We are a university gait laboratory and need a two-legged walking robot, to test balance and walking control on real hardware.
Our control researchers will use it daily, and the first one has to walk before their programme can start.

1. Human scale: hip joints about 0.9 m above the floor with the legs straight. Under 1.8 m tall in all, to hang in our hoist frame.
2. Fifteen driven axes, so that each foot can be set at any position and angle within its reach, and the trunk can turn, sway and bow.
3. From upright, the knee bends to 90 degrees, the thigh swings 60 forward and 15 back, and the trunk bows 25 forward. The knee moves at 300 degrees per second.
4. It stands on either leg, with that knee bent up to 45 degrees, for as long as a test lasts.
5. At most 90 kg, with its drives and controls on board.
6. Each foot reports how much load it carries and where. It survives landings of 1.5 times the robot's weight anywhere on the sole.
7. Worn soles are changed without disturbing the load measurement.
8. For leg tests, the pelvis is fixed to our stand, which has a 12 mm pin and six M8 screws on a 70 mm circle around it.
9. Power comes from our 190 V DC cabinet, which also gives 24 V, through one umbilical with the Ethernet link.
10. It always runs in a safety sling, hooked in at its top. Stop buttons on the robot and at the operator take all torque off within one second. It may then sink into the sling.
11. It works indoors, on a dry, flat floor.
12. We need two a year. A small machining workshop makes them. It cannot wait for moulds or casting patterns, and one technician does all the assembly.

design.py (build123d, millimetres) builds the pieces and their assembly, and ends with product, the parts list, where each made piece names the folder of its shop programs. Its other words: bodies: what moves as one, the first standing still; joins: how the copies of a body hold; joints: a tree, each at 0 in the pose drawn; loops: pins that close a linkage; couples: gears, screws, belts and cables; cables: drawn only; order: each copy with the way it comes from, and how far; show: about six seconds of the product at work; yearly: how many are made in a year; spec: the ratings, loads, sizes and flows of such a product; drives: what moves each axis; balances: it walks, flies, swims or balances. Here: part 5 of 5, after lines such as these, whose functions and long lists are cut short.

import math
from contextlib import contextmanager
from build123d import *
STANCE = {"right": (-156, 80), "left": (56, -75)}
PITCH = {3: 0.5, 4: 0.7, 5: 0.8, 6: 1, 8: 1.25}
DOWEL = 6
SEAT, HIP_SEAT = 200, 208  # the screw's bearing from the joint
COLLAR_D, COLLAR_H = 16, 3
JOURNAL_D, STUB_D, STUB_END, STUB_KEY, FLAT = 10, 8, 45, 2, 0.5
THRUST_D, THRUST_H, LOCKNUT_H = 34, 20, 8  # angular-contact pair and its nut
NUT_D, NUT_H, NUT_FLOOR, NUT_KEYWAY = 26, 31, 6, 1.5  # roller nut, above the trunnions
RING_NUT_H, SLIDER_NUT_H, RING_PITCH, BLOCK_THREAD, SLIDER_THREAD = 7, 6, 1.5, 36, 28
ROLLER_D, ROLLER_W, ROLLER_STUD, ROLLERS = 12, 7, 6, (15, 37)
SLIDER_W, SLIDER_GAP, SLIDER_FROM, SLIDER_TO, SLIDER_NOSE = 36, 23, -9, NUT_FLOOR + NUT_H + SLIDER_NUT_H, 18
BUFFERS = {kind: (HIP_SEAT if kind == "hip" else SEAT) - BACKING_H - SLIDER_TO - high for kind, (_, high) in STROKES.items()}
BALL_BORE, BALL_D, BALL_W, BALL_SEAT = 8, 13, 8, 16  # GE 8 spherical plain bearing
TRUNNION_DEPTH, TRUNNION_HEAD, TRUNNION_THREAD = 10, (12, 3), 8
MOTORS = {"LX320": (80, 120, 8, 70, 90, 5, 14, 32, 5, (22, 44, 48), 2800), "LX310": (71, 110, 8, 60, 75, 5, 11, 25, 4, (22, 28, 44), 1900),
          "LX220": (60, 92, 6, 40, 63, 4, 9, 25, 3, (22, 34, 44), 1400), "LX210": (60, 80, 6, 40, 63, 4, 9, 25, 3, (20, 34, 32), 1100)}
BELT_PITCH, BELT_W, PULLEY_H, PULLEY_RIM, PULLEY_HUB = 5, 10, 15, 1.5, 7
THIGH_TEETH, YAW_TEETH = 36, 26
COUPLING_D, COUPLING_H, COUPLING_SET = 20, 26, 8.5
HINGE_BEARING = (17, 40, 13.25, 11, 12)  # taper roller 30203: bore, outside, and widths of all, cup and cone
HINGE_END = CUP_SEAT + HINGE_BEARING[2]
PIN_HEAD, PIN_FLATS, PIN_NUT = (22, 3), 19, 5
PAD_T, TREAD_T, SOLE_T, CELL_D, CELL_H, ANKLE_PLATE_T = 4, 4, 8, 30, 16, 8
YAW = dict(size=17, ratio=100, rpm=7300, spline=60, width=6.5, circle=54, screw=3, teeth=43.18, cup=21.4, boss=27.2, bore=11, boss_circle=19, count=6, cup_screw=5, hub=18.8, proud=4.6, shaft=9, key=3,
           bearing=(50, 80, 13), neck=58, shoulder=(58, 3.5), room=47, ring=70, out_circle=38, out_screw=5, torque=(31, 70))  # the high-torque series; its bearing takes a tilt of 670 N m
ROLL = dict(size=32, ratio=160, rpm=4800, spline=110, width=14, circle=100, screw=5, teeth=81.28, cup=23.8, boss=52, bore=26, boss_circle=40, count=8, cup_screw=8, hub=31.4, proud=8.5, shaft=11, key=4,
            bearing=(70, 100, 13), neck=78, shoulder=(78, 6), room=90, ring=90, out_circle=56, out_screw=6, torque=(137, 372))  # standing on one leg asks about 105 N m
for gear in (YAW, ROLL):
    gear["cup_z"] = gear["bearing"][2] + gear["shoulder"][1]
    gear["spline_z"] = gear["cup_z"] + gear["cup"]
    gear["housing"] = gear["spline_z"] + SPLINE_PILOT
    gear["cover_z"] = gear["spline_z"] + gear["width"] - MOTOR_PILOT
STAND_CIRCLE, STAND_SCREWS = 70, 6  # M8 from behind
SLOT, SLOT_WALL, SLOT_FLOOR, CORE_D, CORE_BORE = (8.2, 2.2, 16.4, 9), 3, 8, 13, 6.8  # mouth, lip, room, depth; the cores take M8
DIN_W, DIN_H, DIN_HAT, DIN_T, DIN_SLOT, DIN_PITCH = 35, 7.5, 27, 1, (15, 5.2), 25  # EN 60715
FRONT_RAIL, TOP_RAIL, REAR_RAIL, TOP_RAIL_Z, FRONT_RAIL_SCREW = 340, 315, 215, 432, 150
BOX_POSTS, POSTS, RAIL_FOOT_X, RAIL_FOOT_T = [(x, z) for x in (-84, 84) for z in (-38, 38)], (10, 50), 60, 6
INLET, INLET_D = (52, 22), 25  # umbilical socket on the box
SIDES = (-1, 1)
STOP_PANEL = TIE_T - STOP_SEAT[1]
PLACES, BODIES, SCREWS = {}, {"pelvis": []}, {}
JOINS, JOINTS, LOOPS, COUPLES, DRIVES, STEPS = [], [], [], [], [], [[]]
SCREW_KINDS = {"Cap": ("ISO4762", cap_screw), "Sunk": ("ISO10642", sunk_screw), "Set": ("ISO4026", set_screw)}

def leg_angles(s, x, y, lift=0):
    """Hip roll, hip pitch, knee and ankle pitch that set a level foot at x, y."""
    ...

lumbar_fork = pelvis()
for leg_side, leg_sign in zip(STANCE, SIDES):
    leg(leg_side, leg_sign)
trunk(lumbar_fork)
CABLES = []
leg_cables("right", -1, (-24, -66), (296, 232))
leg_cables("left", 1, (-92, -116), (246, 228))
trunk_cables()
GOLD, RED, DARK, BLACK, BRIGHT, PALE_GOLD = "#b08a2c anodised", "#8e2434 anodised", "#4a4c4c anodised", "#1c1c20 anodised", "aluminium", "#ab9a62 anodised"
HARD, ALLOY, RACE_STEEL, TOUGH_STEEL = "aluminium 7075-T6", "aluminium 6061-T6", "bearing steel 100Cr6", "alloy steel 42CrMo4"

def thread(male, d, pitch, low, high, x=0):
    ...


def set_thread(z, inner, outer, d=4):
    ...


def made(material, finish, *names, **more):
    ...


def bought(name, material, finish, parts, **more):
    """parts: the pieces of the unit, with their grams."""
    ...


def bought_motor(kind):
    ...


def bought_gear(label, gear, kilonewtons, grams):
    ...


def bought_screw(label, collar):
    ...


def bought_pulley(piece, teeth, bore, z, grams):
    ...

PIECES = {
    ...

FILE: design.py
    **made(HARD, BLACK, "Slider", "Thigh slider", threads=[thread(False, SLIDER_THREAD, RING_PITCH, SLIDER_TO - SLIDER_NUT_H, SLIDER_TO)]),
    **made(HARD, BLACK, "Lumbar fork", "Cable bar"),
    **made(HARD, RED, "Ankle plate", "Pelvis", "Pelvis nose"),
    **made(HARD, DARK, "Yaw housing", "Yaw cover", "Yaw motor plate", "Hip carrier", "Yaw retainer"),
    **made(HARD, BRIGHT, "Yaw output flange", "Roll output flange"),
    **made(ALLOY, RED, "Sole plate", "Roll retainer", "Roll motor adapter"),
    **made(ALLOY, BRIGHT, "Motor spacer", "Trunk motor adapter", "Spigot ring", "Tread plate", "Drive plate"),
    **made(ALLOY, PALE_GOLD, "Deck", "Side frame", "Low tie", "Top tie"),
    **made("aluminium 6063-T6", BRIGHT, "Column", "Front beam"),
    **made("aluminium 5052-H32", "#34383e paint", "Box base", "Box cover"),
    **made("aluminium 5052-H32", BRIGHT, "Inlet bracket"),
    **made(TOUGH_STEEL, "blackened steel", "Rod", "Rocker bar", "Cross block", "Buffer washer"),
    **made(TOUGH_STEEL, "bright steel", "Yaw input shaft", "Generator sleeve"),
    **made(TOUGH_STEEL, "ground steel", "Trunnion pin"),
    **made("stainless steel 304", "bright steel", "Lifting lug"),
    **made(TOUGH_STEEL, "bright steel", "Hinge pin", threads=[thread(True, HINGE_BEARING[0], 1, -HINGE_END - PIN_NUT - 1, 1 - HINGE_END)]),
    **made(RACE_STEEL, "ground steel", "Guide beam", "Trunk guide beam", "Pitch pin", "Roll pin"),
    **made("stainless steel 303", "bright steel", "Stand bush"),
    **made("stainless steel 303", "bright steel", "Bearing ring nut", threads=[thread(True, BLOCK_THREAD, RING_PITCH, 0, RING_NUT_H)]),
    **made("stainless steel 303", "bright steel", "Slider ring nut", threads=[thread(True, SLIDER_THREAD, RING_PITCH, 0, SLIDER_NUT_H)]),
    **made("rubber", "#d8c8a4 rubber", "Sole pad"),
    **made("rubber", "black rubber", "Stop pad"),
    **made("FR4", "green", "Safety board"),
    **{piece: entry for kind in MOTORS for piece, entry in bought_motor(kind).items()},
    **bought_gear("Yaw", YAW, 20.9, (75, 30, 45, 157, 113, 6, 5)),
    **bought_gear("Roll", ROLL, 27.7, (445, 178, 267, 200, 150, 9, 8)),
    **bought_screw("Roller", SEAT),
    **bought_screw("Hip roller", HIP_SEAT),
    **bought("angular contact bearing pair ZKLN 1034, 10 x 34 x 20, preloaded, sealed", "bearing steel", "ground steel", {"Thrust bearing outer ring": 72, "Thrust bearing inner ring": 28}),
    **bought("taper roller bearing 30203, 17 x 40 x 13.25, 18.6 kN static, greased", "bearing steel", "ground steel", {"Hinge bearing outer ring": 30, "Hinge bearing inner ring": 48}),
    **bought("shim rings DIN 988 17 x 24, a pack of about 3", "spring steel", "bright steel", {"Hinge shim": 5}),
    **bought("large washer 4.3 x 15 x 1.2", "steel", "zinc steel", {"End washer": 1.5}),
    **bought("spherical plain bearing GE 8 C, 8 x 16 x 8", "bearing steel", "ground steel", {"Rod bearing ring": 3, "Rod bearing ball": 3}),
    **bought("ball bearing 688-2RS, 8 x 16 x 5", "bearing steel", "ground steel", {"Input bearing outer ring": 3, "Input bearing inner ring": 1.4}),
    **bought("drawn cup needle bearing HK1612, 16 x 22 x 12", "bearing steel", "bright steel", {"Pitch needle cup": 6.6, "Pitch needles": 5.4}),
    **bought("drawn cup needle bearing HK1010, 10 x 14 x 10", "bearing steel", "bright steel", {"Roll needle cup": 1.8, "Roll needles": 2.3}),
    **bought("parallel key DIN6885 A 3 x 3 x 10, steel C45", "steel C45", "bright steel", {"Parallel key": 0.66}),
    **bought("rubber grommet for a 20 mm hole, 20 x 15, 1.5 mm panel", "rubber", "black rubber", {"Grommet": 1.9}, flexible=True),
    **bought("bus plug, 8 poles, shielded, keyed", "zinc", "nickel", {"Bus plug": 10}),
    **bought("thrust washer 16 x 25 x 1", "bronze", "bronze", {"Pitch washer": 2.5}),
    **bought("thrust washer 10 x 18 x 1", "bronze", "bronze", {"Roll washer": 1.5}),
    **bought("thrust washer 8 x 18 x 1", "bronze", "bronze", {"Rocker washer": 1.8}),
    **bought("wrapped bush 8 x 10 x 12", "bronze", "bronze", {"Rocker bush": 2.8}),
    **bought("stud track roller 12 x 7, short stud M6, 2.2 kN", "bearing steel", "ground steel", {"Guide roller": 7}, threads=[thread(True, 6, PITCH[6], -ROLLER_STUD, 0)]),
    **bought("low-head shoulder screw 8 x 16, M6, 12.9", "steel", "blackened steel", {"Trunnion screw": 11}, threads=[thread(True, 6, PITCH[6], -BALL_W - TRUNNION_THREAD, -BALL_W)]),
    **bought("precision locknut M10 x 1", "steel", "blackened steel", {"Screw locknut": 10}, threads=[thread(False, JOURNAL_D, 1, 0, LOCKNUT_H)]),
    **bought("shaft locknut KM3, M17 x 1, 28 x 5", "steel", "zinc steel", {"Pin locknut": 13}, threads=[thread(False, HINGE_BEARING[0], 1, 0, PIN_NUT)]),
    **{f"{stroke.title()} buffer": {"bought": f"polyurethane buffer ring, 90 Shore A, {COLLAR_D} x {NUT_D} x {length:g}", "material": "rubber", "finish": "black rubber", "grams": round(0.4 * length, 1)} for stroke, length in BUFFERS.items()},
    **bought("ribbed cap for a 26 mm hole, polyethylene", "plastic", "light grey plastic", {"Window cap": 1.1}),
    **bought("self-adhesive cable clip 19 x 19, for 5 mm", "plastic", "white plastic", {"Cable clip": 0.7}),
    **bought("slotted spring pin ISO 8752 5 x 20, heavy duty, 17.54 kN", "spring steel", "blackened steel", {"Stop pin": 1.82}),
    **bought("pull dowel ISO 8735 6 m6 x 20, M4, hardened", "hardened steel", "ground steel", {"Pull dowel": 3.9}),
    **bought("dowel pin ISO 8734 8 m6 x 30, hardened", "hardened steel", "ground steel", {"Rocker pin": 12}),
    **bought("bellows coupling 20 x 26, keyed bores 8 and 9, 4 N m", "aluminium", BRIGHT, {"Coupling": 18},
             threads=[set_thread(s * COUPLING_SET, (STUB_D + (s > 0)) / 2, COUPLING_D / 2) for s in SIDES]),
    **bought_pulley("Screw pulley", THIGH_TEETH, STUB_D, -PULLEY_HUB / 2, 100),
    **bought_pulley("Motor pulley", THIGH_TEETH, MOTORS["LX320"][6], -PULLEY_HUB / 2, 95),
    **bought_pulley("Yaw gear pulley", YAW_TEETH, STUB_D, PULLEY_H / 2, 55),
    **bought_pulley("Yaw motor pulley", YAW_TEETH, MOTORS["LX210"][6], PULLEY_H / 2, 55),
    **bought("timing belt T5, 10 wide, endless, 350 long, 70 teeth", "rubber", "#8a8c8a rubber", {"Thigh belt": 8}, flexible=True),
    **bought("timing belt T5, 10 wide, endless, 280 long, 56 teeth", "rubber", "#5a5c5c rubber", {"Yaw belt": 6.5}, flexible=True),
    **bought("servo potentiometer 5k, conductive plastic, shaft 4", "aluminium", "grey steel", {"Potentiometer": 12, "Potentiometer shaft": 1.6}),
    **bought("inductive limit switch, 2 mm on any metal, normally closed, 5 V, 0.5 ms", "plastic", "black plastic", {"Limit switch": 3}),
    **bought("potted input module, 10 sockets, for bridges, potentiometers and switches, CAN FD, 5 V", "plastic", "dark grey plastic", {"Sensor hub": 16}),
    **bought("miniature sensor plug, 4 poles, keyed, latching, with cord grip", "plastic", "black plastic", {"Sensor plug": 0.5}),
    **bought("strain-gauge load cell, force sensor 5 V, 2500 N, M6", "stainless steel", "bright steel", {"Load cell": 55}, threads=[thread(False, 6, PITCH[6], 0, CELL_H)]),
    **bought("two-axis inclinometer, tilt sensor 5 V, 0.01 degree", "aluminium", "light grey paint", {"Inclinometer": 40}),
    **bought("two-axis servo drive 190 V DC, 2 x 10 A, 2 x 25 A peak, resolver inputs, CAN FD, two-channel safe torque off, short-circuit braking", "plastic", "black plastic", {"Servo drive": 950}),
    **bought("two-axis servo drive 190 V DC, 2 x 10 A, 2 x 25 A peak, resolver inputs, CAN FD, two-channel safe torque off, short-circuit braking", "plastic", "#e8782a plastic", {"Feedback module": 60}),
    **bought("D-sub plug, 9 pins, shielded hood with cord grip", "zinc", "light grey paint", {"Resolver plug": 30}),
    **bought("motor plug, 3 poles and earth, 25 A, keyed, with cord grip", "plastic", "dark grey plastic", {"Motor plug": 18}),
    **bought("supply plug, 6 poles, 6 mm2, 41 A, keyed", "plastic", "grey plastic", {"Supply plug": 10}),
    **bought("clip-on motion controller 24 V 15 W, with 5 CAN FD ports, digital inputs and outputs and Ethernet", "plastic", "dark grey plastic", {"Controller": 750}),
    **bought("D-sub plug, 15 pins, shielded hood with cord grip", "zinc", "light grey paint", {"Controller plug": 35}),
    **bought("RJ45 plug, shielded, with cord grip", "plastic", "light grey plastic", {"Network plug": 5}),
    **bought("clip-on safety relay 24 V, two channels with cross-fault check, monitored start, instant and 0.5 s delayed contacts", "plastic", "yellow plastic", {"Safety relay": 180}),
    **{piece: {"bought": f"top-hat rail EN 60715 35 x 7.5, slotted, {length} long", "material": "steel", "finish": "zinc steel", "grams": round(length / 3)}
       for piece, length in (("Front rail", FRONT_RAIL), ("Top rail", TOP_RAIL), ("Rear rail", REAR_RAIL))},
    **bought("clip-on rail fuse terminal 10 mm2, 32 A, 4 W, with fuse 10 x 38, gG 32 A, 250 V DC", "plastic", "light grey plastic", {"Fuse terminal": 60}),
    **bought("plug-in bridge for rail terminals, 2 poles, pitch 8, 41 A", "plastic", "#c02830 plastic", {"Terminal bridge": 2}),
    **bought("clip-on rail terminal 6 mm2, 41 A, red", "plastic", "#c02830 plastic", {"Plus terminal": 18}),
    **bought("clip-on rail terminal for control wires, red", "plastic", "#c02830 plastic", {"Red stop terminal": 14}),
    **bought("clip-on rail terminal for control wires, black", "plastic", "black plastic", {"Black stop terminal": 14}),
    **bought("clip-on rail terminal 6 mm2, 41 A, black", "plastic", "black plastic", {"Minus terminal": 18}),
    **bought("clip-on rail earth terminal 6 mm2", "plastic", "light grey plastic", {"Earth terminal": 18}),
    **bought("rail clip for EN 60715, M4", "aluminium", BRIGHT, {"Rail foot": 12}, threads=[thread(False, 4, PITCH[4], DIN_H, DIN_H + RAIL_FOOT_T)]),
    **bought("slot nut M5 for slot 8", "steel", "zinc steel", {"Slot nut": 11}, threads=[thread(False, 5, PITCH[5], 0.4 - SLOT[3], -0.3)]),
    **bought("hexagon standoff M3 x 10", "brass", "brass", {"Short post": 1.6}, threads=[thread(False, 3, PITCH[3], 0, POSTS[0])]),
    **bought("hexagon standoff M3 x 50, male and female", "brass", "brass", {"Long post": 11}, threads=[thread(False, 3, PITCH[3], POSTS[1] - 10, POSTS[1]), thread(True, 3, PITCH[3], -6, 0)]),
    **bought("hybrid panel socket M25, 190 V 2 x 40 A, 24 V, stop lines and Ethernet, earth pin bonded to the shell", "zinc", "grey steel", {"Umbilical socket": 80}, threads=[thread(True, INLET_D, 1, -12, 0)]),
    **bought("panel nut M25 x 1", "brass", "nickel", {"Socket nut": 10}, threads=[thread(False, INLET_D, 1, 0, 4)]),
    **bought("hybrid cable plug, 190 V 2 x 40 A, 24 V, stop lines and Ethernet", "zinc", "#4a4c4c paint", {"Umbilical plug": 70}),
    **bought("emergency stop button 22 mm, 40 mm head, twist release", "plastic", "red plastic", {"Stop button": 35}, threads=[thread(True, 22, 1.5, -STOP_PANEL - 8, 0)]),
    **bought("contact block with collar for a 22 mm button, 2 NC, 24 V 6 A", "plastic", "black plastic", {"Stop contacts": 35}, threads=[thread(False, 22, 1.5, -STOP_PANEL - 10, -STOP_PANEL)]),
    "Nut": {"bought": "ISO4032 M8"},
    "Dowel": {"bought": f"ISO2338 {DOWEL}x14"},
    "Washer": {"bought": "ISO7089 M5"},
    # Screws are of class 12.9; they, the ring nuts and the locknuts are set with thread locker
    **{piece: {"bought": f"{SCREW_KINDS[kind][0]} M{d}x{length}"} for piece, (kind, d, length) in SCREWS.items()},
}


def gait(right, left, turn=0, sway=0, bow=0, seconds=0.8):
    move = {"trunk yaw": turn, "trunk roll": sway, "trunk pitch": bow}
    for side, s, place in zip(STANCE, SIDES, (right, left)):
        roll, hip, knee, ankle = (round(b - a, 1) for a, b in zip(leg_angles(s, *STANCE[side]), leg_angles(s, *place)))
        move.update({f"{side} hip roll": roll, f"{side} hip yaw": -turn / 2, f"{side} hip pitch": hip, f"{side} knee": knee, f"{side} ankle pitch": ankle, f"{side} ankle roll": -roll})
    return {"move": move, "seconds": seconds}


product = {
    "name": "BIP research biped",
    "yearly": 2,
    "pieces": PIECES,
    "bodies": BODIES,
    "joins": JOINS,
    "joints": JOINTS,
    "loops": LOOPS,
    "couples": COUPLES,
    "drives": DRIVES,
    "balances": True,
    # Supply, through the umbilical socket: 190 V DC on a pair of 40 A poles for each side, on 6 mm2 wires through its 32 A fuse on the rear rail to a group of rail terminals, and from there along four drives; 24 V, 3 A to the safety board.
    # A side's motors take 31 A at their rated output; the controller holds their sum under 40 A. Breaker, two contactors and the brake resistor are in the supply's cabinet.
    # The earth wire runs with them to the rail and to every drive, and from there in each motor's cable to its case and its link.
    # The board fuses the 24 V, hands it on to the controller, the safety relay and the drives' logic, and makes 5 V, 1 A for the sensor hubs.
    # Motors (8 A rated and 22 A peak at most, no brakes): each has an orange 1.5 mm2 power cable and a green resolver cable to the drive that DRIVE_AXES names (10 A, 25 A peak).
    # Potentiometers (15), limit switches (20), load cells (6), inclinometers (2): a three- or four-core lead to a plug of the hub on their link; foot and shin hubs are chained to the thigh's.
    # One four-core cable from each thigh, the pelvis and the trunk brings 5 V and a CAN FD pair to the board. These four pairs and the drives' run straight on to five ports of the controller, each ended at both ends.
    # A limit switch reports over its bus: that drive alone brakes and holds, may only back away, and has half its thrust there. No other axis loses its torque.
    # Emergency stop, in two channels: the operator's pendant (through the umbilical), the button on the trunk and the board's watchdog relay lie in series on the safety relay's inputs.
    # Its instant contact has the controller brake and hold all axes. After 0.5 s its delayed contacts open both safe-torque-off lines in the white bus cable and drop the cabinet's contactors, whose feedback must close before a new start.
    # The drives then short their motors, so that the robot sinks slowly into its sling, without which it is never run.
    # The controller reaches the host by Ethernet through the umbilical. There is no fan.
    "cables": CABLES,
    "order": STEPS[0],
    "show": [gait((-180, -90, 140), (40, 20, 0), turn=8, sway=4, bow=8, seconds=1), gait((-130, -270, 0), (90, 110, 0), turn=14, bow=10),
             gait((-60, -60, 0), (160, 100, 30), turn=4, sway=-5, bow=8), gait((-40, 20, 0), (180, -100, 150), turn=-8, sway=-6, bow=8),
             gait((-90, 110, 0), (130, -280, 0), turn=-14, bow=12, seconds=1), gait((*STANCE["right"], 0), (*STANCE["left"], 0), seconds=1.4)],
    "spec": {"grams": 77000, "volts": 190, "mates": [["Pelvis-1", f"PCD {STAND_CIRCLE}"]]},  # 63 kg of mechanism; the 14 kg of drives and wiring on this trunk are an estimate
}
